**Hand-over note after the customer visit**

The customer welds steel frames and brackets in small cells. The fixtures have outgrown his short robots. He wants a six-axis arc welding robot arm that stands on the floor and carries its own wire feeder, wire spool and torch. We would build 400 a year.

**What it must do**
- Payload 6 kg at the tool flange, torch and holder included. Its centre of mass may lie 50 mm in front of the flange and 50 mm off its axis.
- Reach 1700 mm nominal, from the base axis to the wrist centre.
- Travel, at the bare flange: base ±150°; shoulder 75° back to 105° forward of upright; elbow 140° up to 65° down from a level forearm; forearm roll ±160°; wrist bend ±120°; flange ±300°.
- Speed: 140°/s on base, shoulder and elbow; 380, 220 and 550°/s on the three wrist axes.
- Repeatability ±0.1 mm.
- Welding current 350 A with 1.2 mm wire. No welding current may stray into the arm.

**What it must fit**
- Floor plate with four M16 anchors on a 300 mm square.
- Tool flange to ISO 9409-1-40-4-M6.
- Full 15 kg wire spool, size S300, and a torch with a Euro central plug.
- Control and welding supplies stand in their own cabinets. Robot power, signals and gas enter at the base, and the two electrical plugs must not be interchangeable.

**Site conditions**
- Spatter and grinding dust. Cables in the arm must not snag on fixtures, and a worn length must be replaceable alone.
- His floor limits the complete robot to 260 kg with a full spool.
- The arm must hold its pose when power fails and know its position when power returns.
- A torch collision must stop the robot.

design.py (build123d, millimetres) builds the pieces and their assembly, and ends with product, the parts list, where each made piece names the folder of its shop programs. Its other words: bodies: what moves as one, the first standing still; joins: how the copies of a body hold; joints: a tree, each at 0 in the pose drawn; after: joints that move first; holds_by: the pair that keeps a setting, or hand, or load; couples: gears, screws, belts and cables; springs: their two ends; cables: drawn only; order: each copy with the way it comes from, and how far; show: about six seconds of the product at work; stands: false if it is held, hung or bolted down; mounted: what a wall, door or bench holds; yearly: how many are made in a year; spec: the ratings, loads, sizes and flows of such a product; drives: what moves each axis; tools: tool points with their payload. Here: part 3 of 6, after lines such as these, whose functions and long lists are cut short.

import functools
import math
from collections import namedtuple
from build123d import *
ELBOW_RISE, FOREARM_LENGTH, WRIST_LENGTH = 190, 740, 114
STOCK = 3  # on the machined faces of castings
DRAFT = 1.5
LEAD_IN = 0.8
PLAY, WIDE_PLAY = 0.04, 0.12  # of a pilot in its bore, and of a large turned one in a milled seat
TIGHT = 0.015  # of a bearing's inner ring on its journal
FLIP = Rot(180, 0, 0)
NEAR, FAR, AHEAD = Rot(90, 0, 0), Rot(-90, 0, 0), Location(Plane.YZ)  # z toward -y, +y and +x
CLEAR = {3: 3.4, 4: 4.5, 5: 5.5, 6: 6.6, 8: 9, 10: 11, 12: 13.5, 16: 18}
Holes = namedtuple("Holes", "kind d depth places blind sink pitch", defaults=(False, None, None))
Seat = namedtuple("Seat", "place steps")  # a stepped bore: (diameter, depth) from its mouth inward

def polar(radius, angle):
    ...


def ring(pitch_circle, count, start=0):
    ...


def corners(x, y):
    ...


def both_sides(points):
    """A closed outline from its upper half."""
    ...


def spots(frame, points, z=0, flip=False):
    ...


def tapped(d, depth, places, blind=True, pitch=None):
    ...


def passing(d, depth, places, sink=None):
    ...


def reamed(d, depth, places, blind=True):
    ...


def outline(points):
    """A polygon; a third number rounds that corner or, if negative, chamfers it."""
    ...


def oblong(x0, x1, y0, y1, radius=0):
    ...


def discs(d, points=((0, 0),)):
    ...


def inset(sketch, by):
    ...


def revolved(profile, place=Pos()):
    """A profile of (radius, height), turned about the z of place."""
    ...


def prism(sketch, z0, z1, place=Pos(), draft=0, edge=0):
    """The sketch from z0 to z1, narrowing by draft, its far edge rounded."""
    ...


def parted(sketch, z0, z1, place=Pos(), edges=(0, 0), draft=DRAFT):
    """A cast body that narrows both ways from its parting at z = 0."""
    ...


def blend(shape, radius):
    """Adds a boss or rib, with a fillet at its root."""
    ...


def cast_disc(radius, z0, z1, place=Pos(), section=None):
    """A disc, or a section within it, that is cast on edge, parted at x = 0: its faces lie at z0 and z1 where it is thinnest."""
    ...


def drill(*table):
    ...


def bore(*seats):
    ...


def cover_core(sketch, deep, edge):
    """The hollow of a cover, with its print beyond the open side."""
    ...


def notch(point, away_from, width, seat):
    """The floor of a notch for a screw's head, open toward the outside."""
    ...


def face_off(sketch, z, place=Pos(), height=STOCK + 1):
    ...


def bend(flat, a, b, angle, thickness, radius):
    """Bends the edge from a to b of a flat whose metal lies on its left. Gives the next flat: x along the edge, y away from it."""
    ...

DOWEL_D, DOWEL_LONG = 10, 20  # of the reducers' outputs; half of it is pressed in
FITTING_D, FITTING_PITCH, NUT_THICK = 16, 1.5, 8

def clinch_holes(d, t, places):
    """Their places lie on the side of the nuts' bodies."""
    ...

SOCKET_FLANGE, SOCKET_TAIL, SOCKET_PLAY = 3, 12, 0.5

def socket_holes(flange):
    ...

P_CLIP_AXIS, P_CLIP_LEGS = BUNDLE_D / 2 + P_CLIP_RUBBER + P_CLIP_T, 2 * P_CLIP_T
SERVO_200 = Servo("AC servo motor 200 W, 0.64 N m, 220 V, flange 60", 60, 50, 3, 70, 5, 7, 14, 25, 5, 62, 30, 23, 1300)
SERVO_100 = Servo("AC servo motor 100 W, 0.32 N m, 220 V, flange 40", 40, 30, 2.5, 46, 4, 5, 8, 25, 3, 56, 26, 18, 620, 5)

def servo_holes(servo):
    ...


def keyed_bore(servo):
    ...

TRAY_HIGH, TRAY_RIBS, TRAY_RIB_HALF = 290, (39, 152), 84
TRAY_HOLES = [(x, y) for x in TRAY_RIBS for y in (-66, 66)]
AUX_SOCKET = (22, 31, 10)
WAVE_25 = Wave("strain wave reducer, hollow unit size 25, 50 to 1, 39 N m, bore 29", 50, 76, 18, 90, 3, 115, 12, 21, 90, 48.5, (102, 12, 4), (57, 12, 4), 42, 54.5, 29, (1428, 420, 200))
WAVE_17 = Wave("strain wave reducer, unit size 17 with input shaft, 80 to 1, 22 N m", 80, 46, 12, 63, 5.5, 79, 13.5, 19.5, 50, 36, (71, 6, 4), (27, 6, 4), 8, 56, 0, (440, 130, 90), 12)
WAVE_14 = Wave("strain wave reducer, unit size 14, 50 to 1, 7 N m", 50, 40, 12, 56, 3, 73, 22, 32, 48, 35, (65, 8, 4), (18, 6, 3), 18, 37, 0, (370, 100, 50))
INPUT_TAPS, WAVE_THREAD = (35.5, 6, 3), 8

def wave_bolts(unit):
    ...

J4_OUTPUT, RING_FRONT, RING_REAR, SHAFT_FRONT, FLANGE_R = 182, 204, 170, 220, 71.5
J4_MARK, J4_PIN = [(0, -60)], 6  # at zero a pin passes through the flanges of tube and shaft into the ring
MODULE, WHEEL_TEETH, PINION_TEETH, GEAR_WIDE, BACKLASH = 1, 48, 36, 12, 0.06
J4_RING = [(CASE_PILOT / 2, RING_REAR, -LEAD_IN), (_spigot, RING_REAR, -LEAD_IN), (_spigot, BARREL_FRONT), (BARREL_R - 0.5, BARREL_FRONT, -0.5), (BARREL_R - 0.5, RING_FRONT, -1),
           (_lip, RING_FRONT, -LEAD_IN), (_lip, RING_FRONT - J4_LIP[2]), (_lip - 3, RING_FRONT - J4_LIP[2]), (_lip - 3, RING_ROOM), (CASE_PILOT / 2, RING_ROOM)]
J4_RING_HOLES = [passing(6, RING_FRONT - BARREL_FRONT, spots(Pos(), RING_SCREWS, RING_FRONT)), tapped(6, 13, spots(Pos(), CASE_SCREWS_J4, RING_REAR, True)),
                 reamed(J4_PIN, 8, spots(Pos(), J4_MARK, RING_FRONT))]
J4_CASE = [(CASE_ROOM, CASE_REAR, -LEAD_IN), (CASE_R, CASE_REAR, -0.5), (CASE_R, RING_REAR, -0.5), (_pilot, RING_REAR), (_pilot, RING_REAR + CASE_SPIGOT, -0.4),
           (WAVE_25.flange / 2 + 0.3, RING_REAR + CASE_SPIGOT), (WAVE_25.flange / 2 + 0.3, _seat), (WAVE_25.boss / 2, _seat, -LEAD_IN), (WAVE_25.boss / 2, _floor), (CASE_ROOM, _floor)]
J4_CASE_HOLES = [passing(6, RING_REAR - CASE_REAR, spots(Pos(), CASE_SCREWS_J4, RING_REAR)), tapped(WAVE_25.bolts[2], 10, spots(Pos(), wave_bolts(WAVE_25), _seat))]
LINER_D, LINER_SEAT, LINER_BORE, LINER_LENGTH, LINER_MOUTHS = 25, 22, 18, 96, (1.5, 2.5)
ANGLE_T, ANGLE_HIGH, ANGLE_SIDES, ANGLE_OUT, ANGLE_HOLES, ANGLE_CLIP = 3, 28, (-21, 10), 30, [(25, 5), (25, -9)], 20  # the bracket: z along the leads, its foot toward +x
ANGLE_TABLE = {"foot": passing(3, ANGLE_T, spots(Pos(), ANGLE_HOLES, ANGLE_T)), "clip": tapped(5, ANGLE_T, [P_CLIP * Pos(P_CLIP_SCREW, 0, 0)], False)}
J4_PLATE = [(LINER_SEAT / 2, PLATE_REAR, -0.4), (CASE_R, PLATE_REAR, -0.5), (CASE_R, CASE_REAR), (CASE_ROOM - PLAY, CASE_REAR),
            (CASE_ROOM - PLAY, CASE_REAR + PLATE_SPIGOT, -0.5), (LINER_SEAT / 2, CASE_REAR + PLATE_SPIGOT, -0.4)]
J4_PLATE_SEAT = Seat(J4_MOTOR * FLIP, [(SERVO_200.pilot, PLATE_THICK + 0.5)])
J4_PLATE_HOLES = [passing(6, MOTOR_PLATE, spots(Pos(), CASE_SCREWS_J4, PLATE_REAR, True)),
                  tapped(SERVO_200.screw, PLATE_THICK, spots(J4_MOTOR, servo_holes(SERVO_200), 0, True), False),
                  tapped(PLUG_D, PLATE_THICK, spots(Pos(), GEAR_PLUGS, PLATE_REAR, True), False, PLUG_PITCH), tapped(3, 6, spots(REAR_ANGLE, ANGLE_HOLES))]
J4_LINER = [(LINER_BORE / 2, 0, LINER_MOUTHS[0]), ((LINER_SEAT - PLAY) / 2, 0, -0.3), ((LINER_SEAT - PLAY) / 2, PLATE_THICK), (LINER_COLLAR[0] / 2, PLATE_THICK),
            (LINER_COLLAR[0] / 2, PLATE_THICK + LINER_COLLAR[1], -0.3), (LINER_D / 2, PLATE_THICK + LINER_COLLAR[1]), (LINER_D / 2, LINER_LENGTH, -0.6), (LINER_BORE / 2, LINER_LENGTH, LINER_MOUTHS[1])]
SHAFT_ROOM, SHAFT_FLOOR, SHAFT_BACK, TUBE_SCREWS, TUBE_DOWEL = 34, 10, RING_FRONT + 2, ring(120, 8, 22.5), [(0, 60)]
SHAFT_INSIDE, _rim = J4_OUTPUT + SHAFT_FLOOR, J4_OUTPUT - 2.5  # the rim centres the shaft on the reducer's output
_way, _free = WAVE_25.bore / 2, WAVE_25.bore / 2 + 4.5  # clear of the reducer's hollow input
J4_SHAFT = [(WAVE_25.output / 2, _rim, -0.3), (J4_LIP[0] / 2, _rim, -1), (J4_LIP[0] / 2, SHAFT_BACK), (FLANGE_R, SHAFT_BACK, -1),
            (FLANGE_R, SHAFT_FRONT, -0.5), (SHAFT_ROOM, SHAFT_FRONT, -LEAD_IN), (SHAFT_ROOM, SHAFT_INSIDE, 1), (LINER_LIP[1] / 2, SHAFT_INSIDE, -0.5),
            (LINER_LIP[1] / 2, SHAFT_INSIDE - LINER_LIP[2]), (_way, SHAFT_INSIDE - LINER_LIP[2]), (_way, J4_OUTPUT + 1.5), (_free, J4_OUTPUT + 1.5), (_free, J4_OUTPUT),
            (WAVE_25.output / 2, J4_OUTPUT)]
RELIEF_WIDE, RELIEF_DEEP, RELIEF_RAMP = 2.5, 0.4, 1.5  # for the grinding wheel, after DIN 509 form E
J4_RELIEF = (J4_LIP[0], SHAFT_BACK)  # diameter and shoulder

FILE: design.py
J4_SHAFT_HOLES = [passing(WAVE_25.taps[2], SHAFT_FLOOR, spots(Pos(), ring(*WAVE_25.taps[:2]), SHAFT_INSIDE)),
                  tapped(6, SHAFT_FRONT - SHAFT_BACK, spots(Pos(), TUBE_SCREWS, SHAFT_FRONT), False), reamed(6, 8, spots(Pos(), TUBE_DOWEL, SHAFT_FRONT)),
                  reamed(J4_PIN, SHAFT_FRONT - SHAFT_BACK, spots(Pos(), J4_MARK, SHAFT_FRONT), False)]
WHEEL_R, PINION_R, WHEEL_SPIGOT, PINION_HUB = MODULE * (WHEEL_TEETH / 2 + 1), MODULE * (PINION_TEETH / 2 + 1), 2, 11
WHEEL_BORE = LINER_D + 1  # its spigot enters the reducer's hollow input
WHEEL_BLANK = [(WHEEL_BORE / 2, -WHEEL_SPIGOT), (_way - PLAY / 2, -WHEEL_SPIGOT, -0.4), (_way - PLAY / 2, 0), (WHEEL_R, 0), (WHEEL_R, GEAR_WIDE), (WHEEL_BORE / 2, GEAR_WIDE)]
WHEEL_HOLES = [passing(INPUT_TAPS[2], GEAR_WIDE, spots(Pos(), ring(*INPUT_TAPS[:2]), GEAR_WIDE))]
PINION_BLANK = [(SERVO_200.shaft / 2, 0, -0.4), (12, 0, -0.5), (12, PINION_HUB), (PINION_R, PINION_HUB), (PINION_R, PINION_HUB + GEAR_WIDE), (SERVO_200.shaft / 2, PINION_HUB + GEAR_WIDE)]
PINION_HOLES = [tapped(4, 6, [Pos(0, 12, 6) * FAR], False)]
PINION_AT = 4.5  # from the motor's face


def relief_outline(d, shoulder):
    floor, start = d / 2 - RELIEF_DEEP, shoulder - RELIEF_WIDE
    return [(d / 2 + RELIEF_DEEP, start - RELIEF_RAMP), (floor, start + RELIEF_RAMP), (floor, shoulder, RELIEF_DEEP), (d / 2 + 1, shoulder)]


def turned_piece(profile, holes=(), groove=None, reliefs=()):
    with BuildPart() as piece:
        revolve(Plane.XZ * outline(profile), Axis.Z)
        if groove:
            d, middle, wide, deep = groove
            revolve(Plane.XZ * oblong(d / 2 - deep, d / 2 + 0.1, middle - wide / 2, middle + wide / 2), Axis.Z, mode=Mode.SUBTRACT)
        for relief in reliefs:
            revolve(Plane.XZ * outline(relief_outline(*relief)), Axis.Z, mode=Mode.SUBTRACT)
        if holes:
            drill(*holes)
    return piece.part


def make_j4_ring():
    return turned_piece(J4_RING, J4_RING_HOLES)


def make_j4_gear_case():
    return turned_piece(J4_CASE, J4_CASE_HOLES)


def make_j4_shaft():
    return turned_piece(J4_SHAFT, J4_SHAFT_HOLES, reliefs=[J4_RELIEF])


def make_clip_bracket():
    t, (y0, y1) = ANGLE_T, ANGLE_SIDES
    heel, half = P_CLIP_AXIS + 2 * t, (y1 - y0) / 2
    with BuildPart() as bracket:
        extrude(outline([(heel, y1), (heel, y0), (ANGLE_OUT - 8, y0, 2), (ANGLE_OUT, -y1, 2), (ANGLE_OUT, y1, 2)]), t)
        upright = bend(Pos(), (heel, y1), (heel, y0), 90, t, t)
        extrude(upright * outline([(-half, 0), (half, 0), (half, ANGLE_HIGH - 2 * t, 3), (-half, ANGLE_HIGH - 2 * t, 3)]), t)
        drill(*ANGLE_TABLE.values())
    return bracket.part


def make_j4_liner():
    return turned_piece(J4_LINER)


def make_j4_motor_plate():
    with BuildPart() as plate:
        revolve(Plane.XZ * outline(J4_PLATE), Axis.Z)
        bore(J4_PLATE_SEAT)
        drill(*J4_PLATE_HOLES)
    return plate.part


def tooth_gaps(teeth):
    """The gaps of an involute gear of 20 degrees, with a tooth on +x."""
    pitch_r, alpha = MODULE * teeth / 2, math.radians(20)
    base, root, tip = pitch_r * math.cos(alpha), pitch_r - 1.25 * MODULE, pitch_r + 1.2 * MODULE

    def half_gap(r):
        roll = math.acos(min(base / r, 1))
        return math.degrees((math.pi * MODULE + 2 * BACKLASH) / (4 * pitch_r) + math.tan(roll) - roll - math.tan(alpha) + alpha)

    radii = (root + 0.25 * MODULE, pitch_r, tip)
    with BuildSketch() as gap:
        with BuildLine():
            for side in (1, -1):
                ThreePointArc(*[polar(r, side * half_gap(r)) for r in radii])
            Line(polar(tip, half_gap(tip)), polar(tip, -half_gap(tip)))
            Polyline(polar(radii[0], half_gap(radii[0])), polar(root, 0.5 * half_gap(root)), polar(root, -0.5 * half_gap(root)), polar(radii[0], -half_gap(radii[0])))
        make_face()
    return [Rot(0, 0, (k + 0.5) * 360 / teeth) * gap.face() for k in range(teeth)]


def make_j4_wheel():
    with BuildPart() as wheel:
        revolve(Plane.XZ * outline(WHEEL_BLANK), Axis.Z)
        extrude(tooth_gaps(WHEEL_TEETH), GEAR_WIDE, both=True, mode=Mode.SUBTRACT)
        drill(*WHEEL_HOLES)
    return wheel.part


def make_j4_pinion():
    with BuildPart() as pinion:
        revolve(Plane.XZ * outline(PINION_BLANK), Axis.Z)
        extrude(tooth_gaps(PINION_TEETH), PINION_HUB + GEAR_WIDE, both=True, mode=Mode.SUBTRACT)
        extrude(keyed_bore(SERVO_200), PINION_HUB + GEAR_WIDE, mode=Mode.SUBTRACT)
        drill(*PINION_HOLES)
    return pinion.part


# ---------------------------------------------------------------- forearm tube: z = 0 on the J4 shaft
TUBE_LENGTH, TUBE_R, TUBE_WALL, TUBE_FOOT, NECK_R, WAIST_R, TUBE_HEAD, RIB_HALF, SPIGOT_LONG = 263, 48, 6, 14, 51.5, 38, 10, 12, 4
TUBE_MOUTHS, FORK_PILOT = (24, 21), 72
# Its head and the fork's neck are square, with round corners. The fork's screws stand in those corners, outside the tube's wall, where a straight driver reaches them.
NECK_CORNER, CORNER_R, CORNERS = 28, 61, (45, 135, 225, 315)  # the corners' radius, the circle that holds them, their angles
FORK_SCREWS, FORK_DOWEL = [polar(53, a + b) for a in CORNERS for b in (-8, 8)], [(0, 44)]
SEAT_FROM, SEAT_STOCK = 46.5, 2  # the seats of their heads are milled across the corners, from so far out
FRONT_ANGLE = Pos(0, 0, TUBE_LENGTH + SPIGOT_LONG)
TUBE_HOLES = [passing(6, TUBE_FOOT, spots(Pos(), TUBE_SCREWS, TUBE_FOOT)), passing(6, TUBE_HEAD, spots(Pos(), FORK_SCREWS, TUBE_LENGTH)),
              reamed(6, 8, spots(Pos(), TUBE_DOWEL, 0, True) + spots(Pos(), FORK_DOWEL, TUBE_LENGTH)), reamed(J4_PIN, TUBE_FOOT, spots(Pos(), J4_MARK, 0, True), False),
              tapped(3, 6, spots(FRONT_ANGLE, ANGLE_HOLES))]
_root, _head = SHAFT_ROOM - PLAY / 2, (FORK_PILOT - PLAY) / 2
TUBE_FILLET = 5
TUBE_OUTLINE = [(0, -SPIGOT_LONG), (_root, -SPIGOT_LONG, -0.6), (_root, 0), (FLANGE_R, 0), (FLANGE_R, 4, 8), (FLANGE_R - 5, TUBE_FOOT), (TUBE_R, TUBE_FOOT, TUBE_FILLET),
                (TUBE_R, TUBE_LENGTH - 60, 150), (NECK_R - 0.5, TUBE_LENGTH - 16, 60), (NECK_R - 0.5, TUBE_LENGTH), (_head, TUBE_LENGTH), (_head, TUBE_LENGTH + SPIGOT_LONG, -0.6),
                (0, TUBE_LENGTH + SPIGOT_LONG)]


def neck_outline():
    """Its sides fall away from their middles by the draft."""
    diagonal = math.sqrt(2) * NECK_R * (1 - math.tan(math.radians(DRAFT)))
    return outline([p for a in CORNERS for p in (polar(NECK_R, a - 45), (*polar(diagonal, a), NECK_CORNER))])


@functools.cache
def forearm_tube_casting(stock=2):
    """The body with that much stock on the turned faces, its core, and the loose cores round the waist."""
    seat, inner = TUBE_LENGTH - TUBE_HEAD - SEAT_STOCK, TUBE_R - TUBE_WALL
    with BuildPart() as scallops:  # between the ribs, behind the fork's screws
        add(revolved([(NECK_R + 3, seat), (WAIST_R, seat), (WAIST_R, seat - 26, 10), (TUBE_R + 1, seat - 46), (NECK_R + 3, seat - 46)]))
        add([prism(oblong(-RIB_HALF, RIB_HALF, -80, 80), 0, TUBE_LENGTH, Rot(0, 0, a)) for a in (0, 90)], mode=Mode.SUBTRACT)
    with BuildPart() as body:
        add([revolved(TUBE_OUTLINE), prism(neck_outline(), seat, TUBE_LENGTH)])
        if stock:
            add([cast_disc(_root + STOCK, -SPIGOT_LONG - stock, 0), cast_disc(FLANGE_R + 0.3, -stock, 0.3), cast_disc(FLANGE_R - 4.7, 8, TUBE_FOOT + stock),
                 cast_disc(CORNER_R, TUBE_LENGTH - 1, TUBE_LENGTH + stock, section=neck_outline()), cast_disc(_head + STOCK, TUBE_LENGTH, TUBE_LENGTH + SPIGOT_LONG + stock)])
    room = revolved([(0, -36), (TUBE_MOUTHS[0], -35), (TUBE_MOUTHS[0], 4), (inner, 24, 12), (inner, seat - 53, 20), (WAIST_R - TUBE_WALL, seat - 28, 20),
                     (WAIST_R - TUBE_WALL - 2, seat, 8), (TUBE_MOUTHS[1], TUBE_LENGTH - 6), (TUBE_MOUTHS[1], TUBE_LENGTH + 35), (0, TUBE_LENGTH + 36)])
    return body.part, room, scallops.part


def make_forearm_tube():
    body, *cores = forearm_tube_casting(0)
    with BuildPart() as tube:
        add(body)
        add(cores, mode=Mode.SUBTRACT)
        for angle in CORNERS:
            face_off(oblong(SEAT_FROM, CORNER_R, -NECK_CORNER, NECK_CORNER), TUBE_LENGTH - TUBE_HEAD, Rot(0, 0, angle), -SEAT_STOCK - 1)
        drill(*TUBE_HOLES)
    return tube.part


# ---------------------------------------------------------------- fork and wrist, about the wrist centre
FORK_REAR = SHAFT_FRONT + TUBE_LENGTH - FOREARM_LENGTH
FORK_HIGH, FORK_HALF, FORK_END_R, FORK_ENDS = 54, 58, 62, (-158, -3)
SLOT_HALF, SLOT_END, FORK_WALL = 39, -108, 8
COVER_RIM, COVER_WALL = 12, 4
Cover = namedtuple("Cover", "deep seat draft")
WRIST_COVER, BELT_COVER = Cover(23, 7, 7), Cover(39, 23, 3)  # the belt's, on the far side
COVER_HOLES = both_sides([(-203, 33), (-123, 48), (-32, 48), (42, 33)])
BELT_TEETH, BELT_PITCH, BELT_WIDE, PULLEY_TEETH = 125, 3, 9, 24
BELT_CENTRES = (BELT_TEETH - PULLEY_TEETH) * BELT_PITCH / 2
BAY, BAY_SIDES = (-198, -118, -41, 41), (-36, 46)
MOTOR_WINDOW = (-179, -123, -24, 24)
WRIST_HALF, J5_RECESS, J5_WALL = 37.5, 4, 6
J5_UNIT = Pos(0, WRIST_HALF - J5_RECESS, 0) * FAR
J5_MOTOR = Pos(-BELT_CENTRES, FORK_HALF, 0) * FAR * Rot(0, 0, 180)
# The reducer locates the wrist; this bearing's outer ring slides in its seat, short of the shoulder. Both seats are bored in line, from the near side.
J5_BEARING, J5_BEARING_AT, J5_FLOAT, J5_SLIDE = (60, 78, 10), 43, 0.3, 0.02
SLIDE_T, SLIDE_HALF, SLIDE_SLOTS, SLIDE_PLAY = 10, (24.5, 38), corners(13, 31), 4
TENSIONER = J5_MOTOR * Pos(SLIDE_HALF[0] + 8, 0, 0)
TENSIONER_HOLES = [(0, -31), (0, 31)]
J5_MARK, J5_PIN = 46, 4  # with the wrist straight, a pin passes through the near cheek into it
COUPLING_D, COUPLING_LONG, COUPLING_FOOT, COUPLING_SCREW = 11, 36, 2, [(0, 11)]  # the plugs of J6, under the near cover
ENCODER_COUPLING_D = 9  # power and encoder differ in shell and key, so that they cannot be crossed
COUPLINGS = [NEAR * Pos(-82, 0, FORK_HALF) * Rot(0, 0, turn) * Pos(0, 10, 0) for turn in (0, 180)]
FORK_NECK = Pos(FORK_REAR, 0, 0) * AHEAD
_flange_seat = WRIST_HALF - J5_RECESS + WAVE_17.flange_from
FORK_SEATS = {"J5": Seat(FAR * Pos(0, 0, FORK_HALF), [(WAVE_17.flange + 1, FORK_HALF - _flange_seat), (WAVE_17.body, FORK_HALF - SLOT_HALF + 0.5)]),
              "bearing": Seat(NEAR * Pos(0, 0, FORK_HALF), [(J5_BEARING[1] + J5_SLIDE, FORK_HALF - J5_BEARING_AT + J5_FLOAT), (J5_BEARING[1] - 6, FORK_HALF - SLOT_HALF + 0.5)]),
              "tube": Seat(FORK_NECK * FLIP, [(FORK_PILOT, SPIGOT_LONG + 1)])}
FORK_HOLES = {
    "far cover": tapped(4, 9, spots(FAR, COVER_HOLES, FORK_HALF)),
    "near cover": tapped(4, 9, spots(NEAR, COVER_HOLES, FORK_HALF)),
    "J5": tapped(4, _flange_seat - SLOT_HALF, spots(J5_UNIT, wave_bolts(WAVE_17), WAVE_17.flange_from), False),
    "slide": tapped(4, FORK_HALF - BAY_SIDES[1], spots(J5_MOTOR, SLIDE_SLOTS) + spots(TENSIONER, TENSIONER_HOLES), False),
    "coupling": tapped(3, 8, [p for coupling in COUPLINGS for p in spots(coupling, COUPLING_SCREW)]),
    "mark": reamed(J5_PIN, FORK_HALF - SLOT_HALF, spots(NEAR, [(-J5_MARK, 0)], FORK_HALF), False),
    "tube": tapped(6, 13, spots(FORK_NECK, FORK_SCREWS, 0, True)),
    "dowel": Holes("ream", 6, 8, spots(FORK_NECK, FORK_DOWEL, 0, True), True),
}


def fork_outline():
    half = math.sqrt(FORK_END_R ** 2 - FORK_HIGH ** 2)
    rear, front = FORK_ENDS[0] - half, FORK_ENDS[1] + half
    with BuildSketch() as sketch:
        with BuildLine():
            Line((rear, FORK_HIGH), (front, FORK_HIGH))
            ThreePointArc((front, FORK_HIGH), (FORK_ENDS[1] + FORK_END_R, 0), (front, -FORK_HIGH))
            Line((front, -FORK_HIGH), (rear, -FORK_HIGH))
            ThreePointArc((rear, -FORK_HIGH), (FORK_ENDS[0] - FORK_END_R, 0), (rear, FORK_HIGH))
        make_face()
        fillet(sketch.vertices(), 30)
    return sketch.sketch


@functools.cache
def fork_casting():
    side = FORK_HALF + STOCK
    with BuildPart() as body:
        add(prism(fork_outline(), -side - 1, side + 1, NEAR))
        add(parted(oblong(-300, 100, -side, side), -FORK_HIGH - 1, FORK_HIGH + 1, draft=1), mode=Mode.INTERSECT)
        blend(cast_disc(CORNER_R, -STOCK, 80, FORK_NECK * Rot(0, 0, 90), neck_outline()), 2)
        add([prism(oblong(SLOT_END - 1, 100, -SLOT_HALF + STOCK - 1, SLOT_HALF - STOCK + 1, 12), z, 0, draft=2) for z in (-FORK_HIGH - 1, FORK_HIGH + 1)], mode=Mode.SUBTRACT)
    x0, x1, low, top = BAY
    with BuildPart() as room:
        add(prism(oblong(x0, x1, FORK_WALL - FORK_HIGH, FORK_HIGH - FORK_WALL, 26), *BAY_SIDES, FAR))
        add(prism(oblong(x0, x1, low + 1, top - 1, 20), 0, side + 22, NEAR))
        add(prism(oblong(*MOTOR_WINDOW, 4), 0, side + 22, FAR))
        add(revolved([(0, -36), (FORK_PILOT / 2 - STOCK, -35), (FORK_PILOT / 2 - STOCK, 75), (0, 75)], FORK_NECK))
    bores = prism(discs(WAVE_17.body - 2 * STOCK), -side - 22, side + 22, NEAR)
    return body.part, room.part, bores


def make_fork():
    body, *cores = fork_casting()
    with BuildPart() as fork:
        add(body)
        add(cores, mode=Mode.SUBTRACT)
        for side in (NEAR, FAR):
            face_off(oblong(-240, 80, -60, 60), FORK_HALF, side)
        face_off(discs(2 * CORNER_R + 2), 0, FORK_NECK * FLIP, 6)
        add(prism(oblong(SLOT_END - STOCK, 100, -SLOT_HALF, SLOT_HALF, 12), -60, 60), mode=Mode.SUBTRACT)
        bore(*FORK_SEATS.values())
        drill(*FORK_HOLES.values())
    return fork.part


def cover_holes(size):
    return passing(4, size.seat, spots(Pos(), COVER_HOLES, size.seat))


def cover_notches(size):
    return [notch((x, y), (min(max(x, FORK_ENDS[0]), FORK_ENDS[1]), 0), 8, size.seat) for x, y in COVER_HOLES]


@functools.cache
def cover_casting(size):
    body = prism(inset(fork_outline(), -0.3), -STOCK, size.deep, draft=size.draft, edge=11)
    return body, cover_core(inset(fork_outline(), COVER_RIM), size.deep - COVER_WALL, 5)


def make_cover(size):
    body, room = cover_casting(size)
    with BuildPart() as cover:
        add(body)
        add(room, mode=Mode.SUBTRACT)
        face_off(oblong(-240, 80, -60, 60), 0, FLIP)
        extrude(cover_notches(size), size.deep, mode=Mode.SUBTRACT)
        drill(cover_holes(size))
    return cover.part


def make_lead_coupling(shell):
    """Plug and socket, mated; the socket has a foot."""
    axis = Pos(0, 0, COUPLING_D / 2 + 0.5) * AHEAD
    with BuildPart() as coupling:
        extrude(oblong(-6, 6, -3, 16, 2), COUPLING_FOOT)
        add([prism(discs(shell), -COUPLING_LONG / 2, 6, axis), prism(discs(shell - 2), 6, COUPLING_LONG / 2, axis)])
        drill(passing(3, COUPLING_FOOT, spots(Pos(), COUPLING_SCREW, COUPLING_FOOT)))
    return coupling.part


SLIDE_OUTLINE = oblong(-SLIDE_HALF[0], SLIDE_HALF[0], -SLIDE_HALF[1], SLIDE_HALF[1], 3)
SLIDE_SEAT = Seat(FLIP, [(SERVO_100.pilot, SLIDE_T + 0.5)])
SLIDE_HOLES = {"motor": tapped(SERVO_100.screw, SLIDE_T, spots(Pos(), servo_holes(SERVO_100), 0, True), False),
               "tension": tapped(4, 10, [Pos(SLIDE_HALF[0], 0, SLIDE_T / 2) * AHEAD], False)}
TENSIONER_OUTLINE = oblong(-5, 5, -36, 36, 2)
TENSIONER_TABLE = {"screws": passing(4, SLIDE_T, spots(Pos(), TENSIONER_HOLES, SLIDE_T)), "tension": passing(4, 10, [Pos(5, 0, SLIDE_T / 2) * AHEAD])}


def make_j5_motor_plate():
    with BuildPart() as plate:
        with BuildSketch():
            add(SLIDE_OUTLINE)
            with Locations(*SLIDE_SLOTS):
                SlotCenterToCenter(2 * SLIDE_PLAY, CLEAR[4], mode=Mode.SUBTRACT)
        extrude(amount=SLIDE_T)
        bore(SLIDE_SEAT)
        drill(*SLIDE_HOLES.values())
    return plate.part


def make_tension_block():
    with BuildPart() as block:
        extrude(TENSIONER_OUTLINE, SLIDE_T)
        drill(*TENSIONER_TABLE.values())
    return block.part


PULLEY_AT, PULLEY_HUB, PULLEY_FLANGE, PULLEY_FACE, PULLEY_OD = 70, 7.5, 1.2, 10.3, 22.16  # HTD 3M, 24 teeth
PULLEY_SET = Pos(0, 8, PULLEY_HUB / 2) * FAR
J5_ROTOR = J5_MOTOR * Rot(0, 0, 180 / PULLEY_TEETH)
PULLEYS = [J5_ROTOR * Pos(0, 0, PULLEY_AT - FORK_HALF), FAR * Pos(0, 0, PULLEY_AT)]


def make_pulley():
    low, top = PULLEY_HUB + PULLEY_FLANGE, PULLEY_HUB + PULLEY_FLANGE + PULLEY_FACE
    with BuildPart() as pulley:
        add(revolved([(0, 0), (8, 0), (8, PULLEY_HUB), (13, PULLEY_HUB), (13, low), (PULLEY_OD / 2, low), (PULLEY_OD / 2, top), (13, top), (13, top + PULLEY_FLANGE), (0, top + PULLEY_FLANGE)]))
        with BuildSketch(Plane.XY.offset(low)):
            with PolarLocations(PULLEY_OD / 2, PULLEY_TEETH):
                RectangleRounded(2.56, 2, 0.85)
        extrude(amount=PULLEY_FACE, mode=Mode.SUBTRACT)
        extrude(keyed_bore(SERVO_100), top + PULLEY_FLANGE, mode=Mode.SUBTRACT)
        add(prism(discs(4), -5, 1, PULLEY_SET), mode=Mode.SUBTRACT)
    return pulley.part

def make_belt():
    r, land, back = PULLEY_TEETH * BELT_PITCH / (2 * math.pi), 0.38, 0.8

    def along(s, h):  # s round the pitch line from the top of the first pulley, h outside it
        second, s = divmod(s, BELT_CENTRES + math.pi * r)
        x, y = (s, r + h) if s < BELT_CENTRES else (BELT_CENTRES + (r + h) * math.sin((s - BELT_CENTRES) / r), (r + h) * math.cos((s - BELT_CENTRES) / r))
        return (BELT_CENTRES - x, -y) if second else (x, y)

    tooth = [(-0.95, 0), (-0.5, 1.05), (0.5, 1.05), (0.95, 0)]
    with BuildPart() as belt:
        with BuildSketch():
            with Locations((BELT_CENTRES / 2, 0)):
                SlotCenterToCenter(BELT_CENTRES, 2 * (r + back))
            Polygon(*[along((k + 0.5) * BELT_PITCH + u, -land - deep) for k in range(BELT_TEETH) for u, deep in tooth], align=None, mode=Mode.SUBTRACT)
        extrude(amount=BELT_WIDE / 2, both=True)
    return belt.part


WRIST_R, WRIST_ROOM, WRIST_PAD_R, NOSE_R, NOSE_FACE, RING_RECESS, WIRE_HOLE = 63, 26.5, 35, 43, 64, 3, 38
NOSE = Pos(0, 0, -NOSE_FACE) * FLIP
J6_SPACER, J6_SPIGOT, J6_BORE = 4, 12, 56
J6_UNIT = Pos(0, 0, -NOSE_FACE - J6_SPACER - WAVE_14.flange_to)
J6_MOTOR = Pos(0, 0, J6_SPIGOT - NOSE_FACE) * FLIP * Rot(0, 0, 180)
J5_RING_AT = NEAR * Pos(0, 0, WRIST_HALF - RING_RECESS)
RING_BOLTS = ring(46, 6, 30)
WRIST_SEATS = {"J5": Seat(FAR * Pos(0, 0, WRIST_HALF), [(WAVE_17.output + 1, J5_RECESS)]),
               "ring": Seat(NEAR * Pos(0, 0, WRIST_HALF), [(J5_BEARING[0], RING_RECESS), (WIRE_HOLE, WRIST_HALF - WRIST_ROOM + 1)]),
               "J6": Seat(NOSE, [(J6_BORE, J6_SPIGOT + 7)])}
WRIST_HOLES = {"J5": passing(4, J5_WALL, spots(J5_UNIT, ring(*WAVE_17.taps[:2]), -J5_WALL, True), sink=(8, 1.5)),
               "centre": reamed(DOWEL_D, WRIST_HALF - J5_RECESS - WRIST_ROOM, [FAR * Pos(0, 0, WRIST_ROOM) * FLIP], False),  # in line with the ring's seat; its dowel centres the wrist on the reducer
               "ring": tapped(3, WRIST_HALF - RING_RECESS - WRIST_ROOM, spots(J5_RING_AT, RING_BOLTS), False),
               "J6": tapped(4, 12, spots(NOSE, wave_bolts(WAVE_14)))}
J6_PIN = 3  # at the zero of J6 the two pins of a bridge gauge enter the nose and the tool flange from behind
WRIST_MARKS = {"J5": reamed(J5_PIN, 5, spots(NEAR, [(0, J5_MARK)], WRIST_HALF - 1.5)), "J6": reamed(J6_PIN, 3, [Pos(-NOSE_R, 0, 8 - NOSE_FACE) * Rot(0, -90, 0)])}
_race, _top = J5_BEARING[0] / 2, J5_BEARING_AT + J5_BEARING[2] - WRIST_HALF + RING_RECESS
J5_RING = [(WIRE_HOLE / 2, 0, -0.5), (_race - PLAY / 2, 0, -0.5), (_race - PLAY / 2, RING_RECESS + 1), (_race + TIGHT / 2, RING_RECESS + 3), (_race + TIGHT / 2, _top), (_race + 2.5, _top), (_race + 2.5, _top + 2.5, -0.5),
           (_race - 3.5, _top + 2.5, -1.5), (_race - 3.5, 4), (WIRE_HOLE / 2, 4, -0.5)]
J5_RING_HOLES, J5_RELIEF = [passing(3, 4, spots(Pos(), RING_BOLTS, 4))], (J5_BEARING[0], _top)
J6_CORD, J6_GROOVE = 2, (J6_BORE, 6, 2.7, 1.6)  # for an O-ring 53 x 2
_r = (J6_BORE - PLAY) / 2
J6_ADAPTER = [(WAVE_14.boss / 2, -J6_SPACER, -0.5), (WAVE_14.flange / 2, -J6_SPACER, -0.4), (WAVE_14.flange / 2, 0), (_r, 0), (_r, J6_SPIGOT, -LEAD_IN),
              (SERVO_100.pilot / 2, J6_SPIGOT, -0.5), (SERVO_100.pilot / 2, 3.5 - J6_SPACER), (WAVE_14.boss / 2, 3.5 - J6_SPACER)]
J6_ADAPTER_HOLES = [passing(4, J6_SPACER, spots(Pos(), wave_bolts(WAVE_14))), tapped(SERVO_100.screw, 8, spots(Pos(), servo_holes(SERVO_100), J6_SPIGOT))]
FLANGE_T = WRIST_LENGTH + J6_UNIT.position.Z
TOOL = Pos(0, 0, -WRIST_LENGTH) * FLIP
TOOL_SCREWS, TOOL_DOWEL, TOOL_RECESS, TOOL_DEEP, TOOL_RIM = ring(40, 4, 45), [(20, 0)], 25, 6, 50  # ISO 9409-1-40-4-M6
TOOL_SINK = (6, 3.5)  # the heads of the reducer's screws lie below the floor of the recess
TOOL_RING, TOOL_CORD, TOOL_SEAT_DEEP = 9, 1.5, 1.1  # an O-ring round the hole in the reducer's output keeps the grease in
TOOL_SEAT_D, TOOL_SEAT_FLOOR = TOOL_RING + 2 * TOOL_CORD, TOOL_SEAT_DEEP - FLANGE_T
TOOL_FLANGE = [(0, TOOL_SEAT_FLOOR), (TOOL_SEAT_D / 2, TOOL_SEAT_FLOOR), (TOOL_SEAT_D / 2, -FLANGE_T), (WAVE_14.output / 2, -FLANGE_T), (WAVE_14.output / 2, -FLANGE_T - 2, -0.4),
               (TOOL_RIM / 2, -FLANGE_T - 2, -0.5), (TOOL_RIM / 2, 0, -0.5), (TOOL_RECESS / 2, 0, -0.5), (TOOL_RECESS / 2, -TOOL_DEEP), (0, -TOOL_DEEP)]
TOOL_HOLES = [passing(3, FLANGE_T - TOOL_DEEP - TOOL_SINK[1], spots(Pos(), ring(*WAVE_14.taps[:2]), -TOOL_DEEP - TOOL_SINK[1]), TOOL_SINK),
              tapped(6, FLANGE_T + 2, spots(Pos(), TOOL_SCREWS), False), Holes("ream", 6, 6, spots(Pos(), TOOL_DOWEL), True)]
TOOL_MARK = reamed(J6_PIN, 3, [Pos(-TOOL_RIM / 2, 0, -FLANGE_T / 2) * Rot(0, -90, 0)])


@functools.cache
def wrist_body_casting():
    side = WRIST_HALF + STOCK
    with BuildPart() as body:
        add(revolved(both_sides([(0, WRIST_HALF - 0.7), (WRIST_PAD_R - 1, WRIST_HALF - 0.7), (WRIST_R, WRIST_HALF - 3, 16)]), NEAR))
        add(cast_disc(WRIST_PAD_R + 1, -side, side, NEAR))
        with BuildPart(mode=Mode.PRIVATE) as nose:
            add(cast_disc(NOSE_R, 20 - NOSE_FACE, STOCK, NOSE))
            add(parted(oblong(-WRIST_HALF + 0.3, WRIST_HALF - 0.3, -80, 0), -50, 50, AHEAD, draft=1), mode=Mode.INTERSECT)
        add(nose.part)
    with BuildPart() as room:
        add(revolved(both_sides([(0, WRIST_ROOM), (WRIST_R - 7, WRIST_ROOM, 12)]), NEAR))
        add(revolved([(0, 31), (J6_BORE / 2 - 2, 30), (J6_BORE / 2 - 2, -30), (0, -30)], NOSE))
        add(prism(discs(WIRE_HOLE - 2 * STOCK), 0, side + 22, NEAR))
    return body.part, room.part


def make_wrist_body():
    body, room = wrist_body_casting()
    with BuildPart() as wrist:
        add(body)
        add(room, mode=Mode.SUBTRACT)
        for side in (NEAR, FAR):
            face_off(discs(2 * WRIST_PAD_R + 6), WRIST_HALF, side, 6)
        face_off(discs(2 * NOSE_R + 2), 0, NOSE, 6)
        bore(*WRIST_SEATS.values())
        drill(*WRIST_HOLES.values(), *WRIST_MARKS.values())
    return wrist.part


def make_j5_ring():
    return turned_piece(J5_RING, J5_RING_HOLES, reliefs=[J5_RELIEF])


def make_j6_adapter():
    return turned_piece(J6_ADAPTER, J6_ADAPTER_HOLES, J6_GROOVE)


def make_tool_flange():
    return turned_piece(TOOL_FLANGE, [*TOOL_HOLES, TOOL_MARK])


# ---------------------------------------------------------------- collision sensor and torch
SENSOR_R, SENSOR_PLATE, SENSOR_SPIGOT, SENSOR_LONG, SENSOR_STEM, SENSOR_SCREWS = 34, 12, 5, 62, 10, ring(58, 4)
SENSOR_FLANGE = [(0, -SENSOR_SPIGOT), ((TOOL_RECESS - PLAY) / 2, -SENSOR_SPIGOT, -0.5), ((TOOL_RECESS - PLAY) / 2, 0), (SENSOR_R, 0, -1.5), (SENSOR_R, SENSOR_PLATE, -0.4), (0, SENSOR_PLATE)]
SENSOR_HOLES = [passing(6, 5, spots(Pos(), TOOL_SCREWS, 5), sink=(11, SENSOR_PLATE - 4)), tapped(4, 9, spots(Pos(), SENSOR_SCREWS, SENSOR_PLATE)),
                Holes("ream", 6, 6, spots(Pos(), TOOL_DOWEL, 0, True), True)]
SENSOR = TOOL * Pos(0, 0, SENSOR_PLATE)
SENSOR_LEAD = Pos(SENSOR_R + 4, 0, 21) * AHEAD
BRACKET_TOP, BRACKET_HIGH, BRACKET_HALF = -WRIST_LENGTH - SENSOR_PLATE - SENSOR_LONG - SENSOR_STEM, 26, 12
TORCH_LEAN = 24
TORCH = Pos(137, 0, -250) * Rot(0, TORCH_LEAN, 0)
CLAMP_HALF, CLAMP_HIGH, CLAMP_TAIL, CLAMP_FLOOR, CLAMP_PIVOT, CLAMP_BORE, CLAMP_GAP, CLAMP_CAP = 23, 24, -44, -19, -31, 28, 0.5, 20
CLAMP_SLOT = BRACKET_HALF + 0.03
CLAMP_SCREWS = [(y, z) for y in (-18.5, 18.5) for z in (-14, 14)]
HANDLE_LONG, NECK_START, NECK_STRAIGHT, NECK_BEND, NECK_RADIUS, NECK_END, NOZZLE_LONG = 155, -92, 13, 26, 90, 44, 80
NECK_CURVE = Pos(-NECK_RADIUS, 0, NECK_START - NECK_STRAIGHT)
NOZZLE = NECK_CURVE * Rot(0, NECK_BEND, 0) * Pos(NECK_RADIUS, 0, -NECK_END) * FLIP


def on_torch(x, z):
    p = (TORCH * Pos(x, 0, z)).position
    return p.X, p.Z


_tongue = on_torch(CLAMP_FLOOR, 15), on_torch(CLAMP_FLOOR, -16)
_knee = _tongue[0][0] - (BRACKET_TOP - _tongue[0][1]) / math.tan(math.radians(TORCH_LEAN))
BRACKET_OUTLINE = [(-26, BRACKET_TOP, 3), (-26, BRACKET_TOP - BRACKET_HIGH, 3), (28, BRACKET_TOP - BRACKET_HIGH, 12), (*_tongue[1], 1), (*_tongue[0], 1), (_knee, BRACKET_TOP, 8)]
BRACKET = Pos(0, BRACKET_HALF, 0) * NEAR
BRACKET_HOLES = {"pivot": passing(8, 2 * BRACKET_HALF, spots(Pos(), [on_torch(CLAMP_PIVOT, 0)], 2 * BRACKET_HALF)),
                 "sensor": passing(8, BRACKET_HIGH, [Pos(0, BRACKET_TOP - BRACKET_HIGH, BRACKET_HALF) * NEAR])}
CLAMP_HOLES = {"near": passing(8, 5, spots(NEAR, [(CLAMP_PIVOT, 0)], BRACKET_HALF + 5), sink=(14, 7)),
               "far": tapped(8, CLAMP_HALF - BRACKET_HALF, spots(FAR, [(CLAMP_PIVOT, 0)], CLAMP_HALF), False),
               "cap": tapped(4, 11, spots(AHEAD, CLAMP_SCREWS, -CLAMP_GAP))}
CLAMP_CAP_HOLES = {"screws": passing(4, CLAMP_CAP - CLAMP_GAP, spots(AHEAD, CLAMP_SCREWS, CLAMP_CAP))}


def make_sensor_flange():
    return turned_piece(SENSOR_FLANGE, SENSOR_HOLES)


def make_collision_sensor():
    end = SENSOR_LONG + SENSOR_STEM
    with BuildPart() as sensor:
        add(revolved([(0, 0), (SENSOR_R, 0, -0.5), (SENSOR_R, SENSOR_LONG, -2), (16, SENSOR_LONG), (16, end + 4), (0, end + 4)]))
        add(prism(discs(10), -6, 0, SENSOR_LEAD))
        add(prism(oblong(-20, 20, -CLAMP_SLOT, CLAMP_SLOT), end, end + 5), mode=Mode.SUBTRACT)  # straddles the bracket
        add(prism(discs(8), end - 17, end), mode=Mode.SUBTRACT)
        drill(passing(4, 9, spots(Pos(), SENSOR_SCREWS, 9), sink=(7.6, SENSOR_LONG)))
    return sensor.part


def make_torch_bracket():
    with BuildPart() as bracket:
        extrude(outline(BRACKET_OUTLINE), 2 * BRACKET_HALF)
        drill(*BRACKET_HOLES.values())
    return bracket.part


def clamp_outline(cap):
    with BuildSketch() as sketch:
        if cap:
            add(outline([(CLAMP_GAP, -CLAMP_HALF), (CLAMP_CAP, -CLAMP_HALF, 1), (CLAMP_CAP, CLAMP_HALF, 1), (CLAMP_GAP, CLAMP_HALF)]))
        else:
            add(outline([(CLAMP_TAIL, -CLAMP_HALF, 2), (-CLAMP_GAP, -CLAMP_HALF), (-CLAMP_GAP, CLAMP_HALF), (CLAMP_TAIL, CLAMP_HALF, 2)]))
        Circle(CLAMP_BORE / 2, mode=Mode.SUBTRACT)
    return sketch.sketch


def make_torch_clamp():
    with BuildPart() as clamp:
        extrude(clamp_outline(False), CLAMP_HIGH, both=True)
        extrude(oblong(CLAMP_TAIL - 1, CLAMP_FLOOR, -CLAMP_SLOT, CLAMP_SLOT), CLAMP_HIGH, both=True, mode=Mode.SUBTRACT)
        drill(*CLAMP_HOLES.values())
    return clamp.part


def make_clamp_cap():
    with BuildPart() as cap:
        extrude(clamp_outline(True), CLAMP_HIGH, both=True)
        drill(*CLAMP_CAP_HOLES.values())
    return cap.part


def make_torch_body():
    r, top = CLAMP_BORE / 2, CLAMP_HIGH + 0.2
    with BuildPart() as torch:
        add(revolved([(0, NECK_START + 16), (13, NECK_START + 16, -1), (13, -62), (22, -62, -3), (22, -top, -1), (r, -top), (r, top), (22, top, -1), (25, top + 40, 6), (23, top + 50),
                      (23, HANDLE_LONG, -1.5), (0, HANDLE_LONG)]))
        add(prism(discs(12), top + 20, top + 72, Pos(-23, 0, 0)))  # socket for the sensor's lead
    return torch.part


def make_torch_neck():
    with BuildPart() as neck:
        add(prism(discs(16), NECK_START - NECK_STRAIGHT, NECK_START))
        revolve(NECK_CURVE * discs(16, [(NECK_RADIUS, 0)]), Axis(NECK_CURVE.position, (0, 1, 0)), NECK_BEND)
        add(prism(discs(16), -NECK_END, 0, NOZZLE))
    return neck.part


def make_gas_nozzle():
    with BuildPart() as nozzle:
        add(revolved([(0, 0), (9.5, 0), (9.5, 8), (12, 10), (12, 24), (11.5, 25), (12, 26), (12, 50), (10, 52), (8.5, NOZZLE_LONG), (7, NOZZLE_LONG), (8.5, 50), (8.5, 20), (0, 20)]))
    return nozzle.part


def make_contact_tip():
    with BuildPart() as tip:
        add(revolved([(0.7, 20), (6, 20), (6, 48), (4, 50), (4, NOZZLE_LONG - 2, -2), (0.7, NOZZLE_LONG - 2)]))
    return tip.part


# ---------------------------------------------------------------- tray and wire feeder, in the elbow's frame
TRAY_T, TRAY_HALF, TRAY_SIDE, TRAY_ENDS, TAIL_LONG, TAIL_DROP = 3, 97, 22, (-192, 250), 64, 24
TAIL_HOLES, TAIL = [(-45, 38), (45, 38)], Pos(TRAY_ENDS[0], 0, -TRAY_T) * Rot(0, -TAIL_DROP, 0) * Pos(0, 0, TRAY_T)
TAIL_SIDE_HOLES = passing(4, TRAY_T, [TAIL * Pos(-along, 0, 14) * side * Pos(0, 0, TRAY_HALF) for along in (14, 50) for side in (NEAR, FAR)])
TRAY = Pos(0, 0, TRAY_HIGH)
BAR_X, BAR_WIDE, BAR_HIGH, BAR_SCREW_HIGH, BAR_HOLES_HALF = (-12, 195), 20, 20, 8, 60  # insulating bars
BAR_HALF = TRAY_HALF - TRAY_T
BARS = spots(TRAY, [(x, 0) for x in BAR_X], TRAY_T)
BAR_SECTION = [(-BAR_HALF, 0, -3), (BAR_HALF, 0, -3), (BAR_HALF, BAR_HIGH), (-BAR_HALF, BAR_HIGH)]
BAR_HOLES = {"ends": tapped(6, 16, [Pos(0, 0, BAR_SCREW_HIGH) * side * Pos(0, 0, BAR_HALF) for side in (NEAR, FAR)]),
             "top": tapped(6, BAR_HIGH, spots(Pos(), [(0, -BAR_HOLES_HALF), (0, BAR_HOLES_HALF)], BAR_HIGH), False)}
TRAY_SIDE_HOLES = passing(6, TRAY_T, [TRAY.inverse() * bar * p * Pos(0, 0, TRAY_T) for bar in BARS for p in BAR_HOLES["ends"].places])
FEED_LEAD_HOLE, PLUG_WAY, FEED_PLUG = (-40, 68), 30, (26, 6, 46)  # the feeder's lead is plugged into its floor, through the tray: the plug's diameter and its ends
FEEDER_X, FEEDER_LONG, FEEDER_HALF, FEEDER_HIGH, FEEDER_ROUND, CHASSIS_T, SKIN_T = 95, 315, 96, 197, 18, 2, 1.5
INSULATOR_T, INSULATOR_OVER = 3, 7  # the plate under the feeder overhangs the tray's sides, so that nothing can lie on both
INSULATOR_WAY = 38  # takes the plug, and the tips of its socket's screws
FEEDER = TRAY * Pos(FEEDER_X, 0, TRAY_T + BAR_HIGH + INSULATOR_T)
FLOOR_SOCKET = Pos(FEED_LEAD_HOLE[0] - FEEDER_X, FEED_LEAD_HOLE[1], CHASSIS_T)
FEEDER_INLET = FLOOR_SOCKET * Pos(0, 0, SOCKET_FLANGE) * FLIP
SKIN_HOLES = [(x, z) for x in (-145, 145) for z in (22, 154)]
HOOD_STRIP, LID_GAP, SKIN_LOW = 22, 1, 1
LOUVRE, LOUVRES = (56, 9, 4), [(x, 76 + 14 * k) for x in (-8, 78) for k in range(5)]  # length, width, height
SKINS = [side * Pos(0, 0, FEEDER_HALF - SKIN_T) for side in (NEAR, Rot(0, 0, 180) * NEAR)]
HINGE_Y = FEEDER_ROUND + SKIN_T + HOOD_STRIP + LID_GAP / 2 - FEEDER_HALF
HINGES = spots(Pos(), [(-95, HINGE_Y), (122, HINGE_Y)], FEEDER_HIGH)
HINGE_LONG, HINGE_HALF, HINGE_T, KNUCKLE, HINGE_PIN, HINGE_HOLES, LID_OPEN = 48, 17, 1.5, 8, 3, (16, 11), 183
LATCH_D, LATCH_PITCH, LATCH_STEM, LATCH_NUT, LATCH_CORE, LATCH_SQUARE, CAM_T, CAM_GAP = 16, 1, 6, 3, 10, 6, 2, 0.3
LATCHES = [Pos(-120, 30, SKIN_T) * Rot(0, 0, 180), Pos(120, 30, SKIN_T)]  # on the lid
CAM_ROOT, HANDLE_LOW = -LATCH_STEM - 0.2, 12  # the lid is pulled open by the T handles
WIRE_HIGH = 86
FEEDER_FRONT, FEEDER_REAR = Pos(FEEDER_LONG / 2, 0, 0) * AHEAD, Rot(0, 0, 180) * Pos(FEEDER_LONG / 2, 0, 0) * AHEAD
EURO, BUTTON_AT, INLET = FEEDER_FRONT * Pos(0, WIRE_HIGH, 0), FEEDER_FRONT * Pos(40, 26, 0), FEEDER_REAR * Pos(0, WIRE_HIGH, 0)
GAS, STUD = FEEDER_REAR * Pos(-62, 64, 0), FEEDER_REAR * Pos(-28, 24, 0)
EURO_THREAD, EURO_PITCH, EURO_LONG, EURO_BODY, EURO_BACK, TORCH_PLUG_LONG = 33, 2, 24, 30, 22, 176  # Euro central connector
EURO_SLEEVE, EURO_FLANGE, EURO_SCREWS = 36, 5, ring(50, 3, 90)
STUD_D, STUD_SEAT, LUG_NUT, BUSH_D, BUSH_LONG, BUSH_HEAD = 12, 18, 11, 24, 14, 6
STUD_HEXAGON, BUSH_SQUARE = 14, 24.4  # a hexagon keys the stud in its bush, and a square neck the bush in the panel
PALM_LONG, PALM_WIDE, PALM_THICK, PALM_HOLE = 22, 22, 8, 10.5  # the station's lug is bolted across it, and brings its own boot
DRIVE, DRIVE_HOLES = Pos(20, 0, WIRE_HIGH) * Rot(0, 0, 180), corners(62, 13)  # the rolls face the lid, the motor the louvres
ROLL_R, DRIVE_FOOT = 20, CHASSIS_T - WIRE_HIGH
FEED_ROLL = DRIVE * Pos(0, 0, -ROLL_R) * NEAR
GEARBOX_FACE, DRIVE_FACE, GEARBOX_SCREWS = -20, -9, ring(54, 3, 30)
CHASSIS_HOLES = {"hood": clinch_holes(4, CHASSIS_T, spots(SKINS[0], SKIN_HOLES, -CHASSIS_T, True)),
                 "drive": clinch_holes(5, CHASSIS_T, spots(DRIVE, DRIVE_HOLES, -WIRE_HIGH, True)),
                 "euro": clinch_holes(3, CHASSIS_T, spots(EURO, EURO_SCREWS, -CHASSIS_T, True)),
                 "socket": tapped(3, CHASSIS_T, spots(FLOOR_SOCKET, socket_holes(AUX_SOCKET[1])), False)}
FLOOR_SCREWS = [(x - FEEDER_X, y) for x in BAR_X for y in (-BAR_HOLES_HALF, BAR_HOLES_HALF)]
INSULATOR_OUTLINE = oblong(-FEEDER_LONG / 2, FEEDER_LONG / 2, -TRAY_HALF - INSULATOR_OVER, TRAY_HALF + INSULATOR_OVER, 4)
INSULATOR_HOLES = {"screws": passing(6, INSULATOR_T, spots(Pos(), FLOOR_SCREWS)), "nuts": Holes("drill", 12, INSULATOR_T, spots(DRIVE, DRIVE_HOLES, -WIRE_HIGH)),
                   "plug": Holes("drill", INSULATOR_WAY, INSULATOR_T, [FLOOR_SOCKET * Pos(0, 0, -CHASSIS_T)])}
WELDING_RUN = (-67, 19)  # y and z of the welding lead along the floor; both its lugs point there


def toward_run(terminal, seat):
    """The place of a lug that lies so far behind a panel."""
    face = terminal * Pos(0, 0, -seat)
    return Location(Plane(face.position, Vector(face.position.X, *WELDING_RUN) - face.position, -Plane(face).z_dir))


WELDING_LUGS = [toward_run(STUD, STUD_SEAT), toward_run(EURO, EURO_BACK)]


def make_tray():
    t, y, (x0, x1) = TRAY_T, TRAY_HALF - 2 * TRAY_T, TRAY_ENDS
    with BuildPart() as tray:
        extrude(oblong(x0, x1, -y, y), t)
        tail = bend(Pos(), (x0, y), (x0, -y), -TAIL_DROP, t, t)
        extrude(tail * oblong(-y, y, 0, TAIL_LONG), t)
        for flat, a, b in ((Pos(), (x0 + 1, -y), (x1, -y)), (Pos(), (x1, y), (x0 + 1, y)), (tail, (y, 1), (y, TAIL_LONG)), (tail, (-y, TAIL_LONG), (-y, 1))):
            side, half = bend(flat, a, b, 90, t, t), math.dist(a, b) / 2
            extrude(side * outline([(-half, 0), (half, 0), (half, TRAY_SIDE - 2 * t, t), (-half, TRAY_SIDE - 2 * t, t)]), t)
        drill(passing(8, t, spots(Pos(), TRAY_HOLES, t) + spots(tail, TAIL_HOLES, t)), TRAY_SIDE_HOLES, TAIL_SIDE_HOLES, Holes("drill", PLUG_WAY, t, spots(Pos(), [FEED_LEAD_HOLE], t)))
    return tray.part


def make_insulating_bar():
    with BuildPart() as bar:
        extrude(Plane.YZ * outline(BAR_SECTION), BAR_WIDE / 2, both=True)
        drill(*BAR_HOLES.values())
    return bar.part


def make_insulating_plate():
    with BuildPart() as plate:
        add(prism(INSULATOR_OUTLINE, -INSULATOR_T, 0))
        drill(*INSULATOR_HOLES.values())
    return plate.part


def bush_neck(play=0):
    half = (BUSH_SQUARE + play) / 2
    return oblong(-half, half, -half, half, 2)


def make_feeder_chassis():
    t = CHASSIS_T
    x, y, tall = FEEDER_LONG / 2 - 2 * t, FEEDER_HALF - SKIN_T - 2 * t, FEEDER_HIGH - SKIN_T - 2 * t - 0.3
    with BuildPart() as chassis:
        extrude(oblong(-x, x, -y, y), t)
        for turn in (Pos(), Rot(0, 0, 180)):
            wall = bend(turn, (x, -y), (x, y), 90, t, t)
            extrude(wall * outline([(-y, 0), (y, 0), (y, tall, FEEDER_ROUND - 2 * t), (-y, tall, FEEDER_ROUND - 2 * t)]), t)
            for a, b in (((y, 6), (y, tall - 20)), ((-y, tall - 20), (-y, 6))):
                lip, half = bend(wall, a, b, 90, t, t), math.dist(a, b) / 2
                extrude(lip * outline([(-half, 0), (half, 0), (half, 16, 3), (-half, 16, 3)]), t)
        drill(passing(6, t, spots(Pos(), FLOOR_SCREWS, t)), Holes("drill", EURO_SLEEVE + 0.3, t, [EURO]), Holes("drill", AUX_SOCKET[0] + SOCKET_PLAY, t, [FLOOR_SOCKET]),
              Holes("drill", FITTING_D + 0.3, t, [BUTTON_AT, INLET, GAS]), *CHASSIS_HOLES.values())
        add(prism(bush_neck(0.3), 0, -t, STUD), mode=Mode.SUBTRACT)
    return chassis.part


def leaf_holes(side):
    """side: -1 for the hood's leaf, 1 for the lid's."""
    return [(x, side * HINGE_HOLES[1]) for x in (-HINGE_HOLES[0], HINGE_HOLES[0])]


def hinge_holes(side):
    return clinch_holes(3, SKIN_T, [SKINS[side > 0].inverse() * p for hinge in HINGES for p in spots(hinge, leaf_holes(side), -SKIN_T, True)])


def feeder_skin(strip, holes, louvres=()):
    """A side of the feeder with its share of the top."""
    t, half, tall = SKIN_T, FEEDER_LONG / 2, FEEDER_HIGH - FEEDER_ROUND - SKIN_T
    long, wide, high = LOUVRE
    with BuildPart() as sheet:
        extrude(oblong(-half, half, SKIN_LOW, tall), t)
        top = bend(Pos(), (half, tall), (-half, tall), -90, t, FEEDER_ROUND)
        extrude(top * oblong(-half, half, 0, strip), t)
        if louvres:
            with BuildPart(mode=Mode.PRIVATE) as wedge:
                extrude(Plane.YZ * outline([(-wide / 2, -t), (wide / 2, -t), (wide / 2, 0), (-wide / 2, high)]), long / 2, both=True)
                add(prism(outline([(-long / 2, -t), (long / 2, -t), (long / 2, 0), (long / 2 - high, high), (high - long / 2, high), (-long / 2, 0)]), -wide, wide, NEAR), mode=Mode.INTERSECT)
            add([Pos(x, y, t) * wedge.part for x, y in louvres])
            add([Pos(x, y, 0) * wedge.part for x, y in louvres], mode=Mode.SUBTRACT)
        drill(*holes)
    return sheet.part


def make_feeder_hood():
    return feeder_skin(HOOD_STRIP, [passing(4, SKIN_T, spots(Pos(), SKIN_HOLES, SKIN_T)), hinge_holes(-1)], LOUVRES)


def make_feeder_lid():
    return feeder_skin(2 * (FEEDER_HALF - FEEDER_ROUND - SKIN_T) - HOOD_STRIP - LID_GAP, [Holes("drill", LATCH_D + 0.3, SKIN_T, LATCHES), hinge_holes(1)])


def make_hinge_leaf(side):
    """The hood's leaf has three knuckles and the pin, the lid's two knuckles."""
    pin, pitch, half = Pos(0, 0, KNUCKLE / 2) * AHEAD, HINGE_LONG / 5, HINGE_LONG / 2
    with BuildPart() as leaf:
        extrude(oblong(-half, half, *sorted((side * (KNUCKLE / 2 + 0.2), side * HINGE_HALF)), 1), HINGE_T)
        for k in range(side > 0, 5, 2):
            x0, x1 = k * pitch - half + 0.1 * (side > 0), (k + 1) * pitch - half - 0.1 * (side > 0)
            extrude(oblong(x0, x1, *sorted((side * 0.5, side * KNUCKLE))), HINGE_T)
            add(prism(discs(KNUCKLE), x0, x1, pin))
        add(prism(discs(HINGE_PIN + 0.06 * (side > 0)), -half, half, pin), mode=Mode.SUBTRACT if side > 0 else Mode.ADD)
        drill(passing(3, HINGE_T, spots(Pos(), leaf_holes(side), HINGE_T)))
    return leaf.part


def make_latch_barrel():
    r, core = LATCH_D / 2, LATCH_CORE / 2 + 0.05
    with BuildPart() as barrel:
        add(revolved([(core, -LATCH_STEM), (r, -LATCH_STEM), (r, 0), (r + 2, 0), (r + 2, 3, -1), (core + 1.5, 3), (core + 1.5, 0.5), (core, 0.5)]))
    return barrel.part
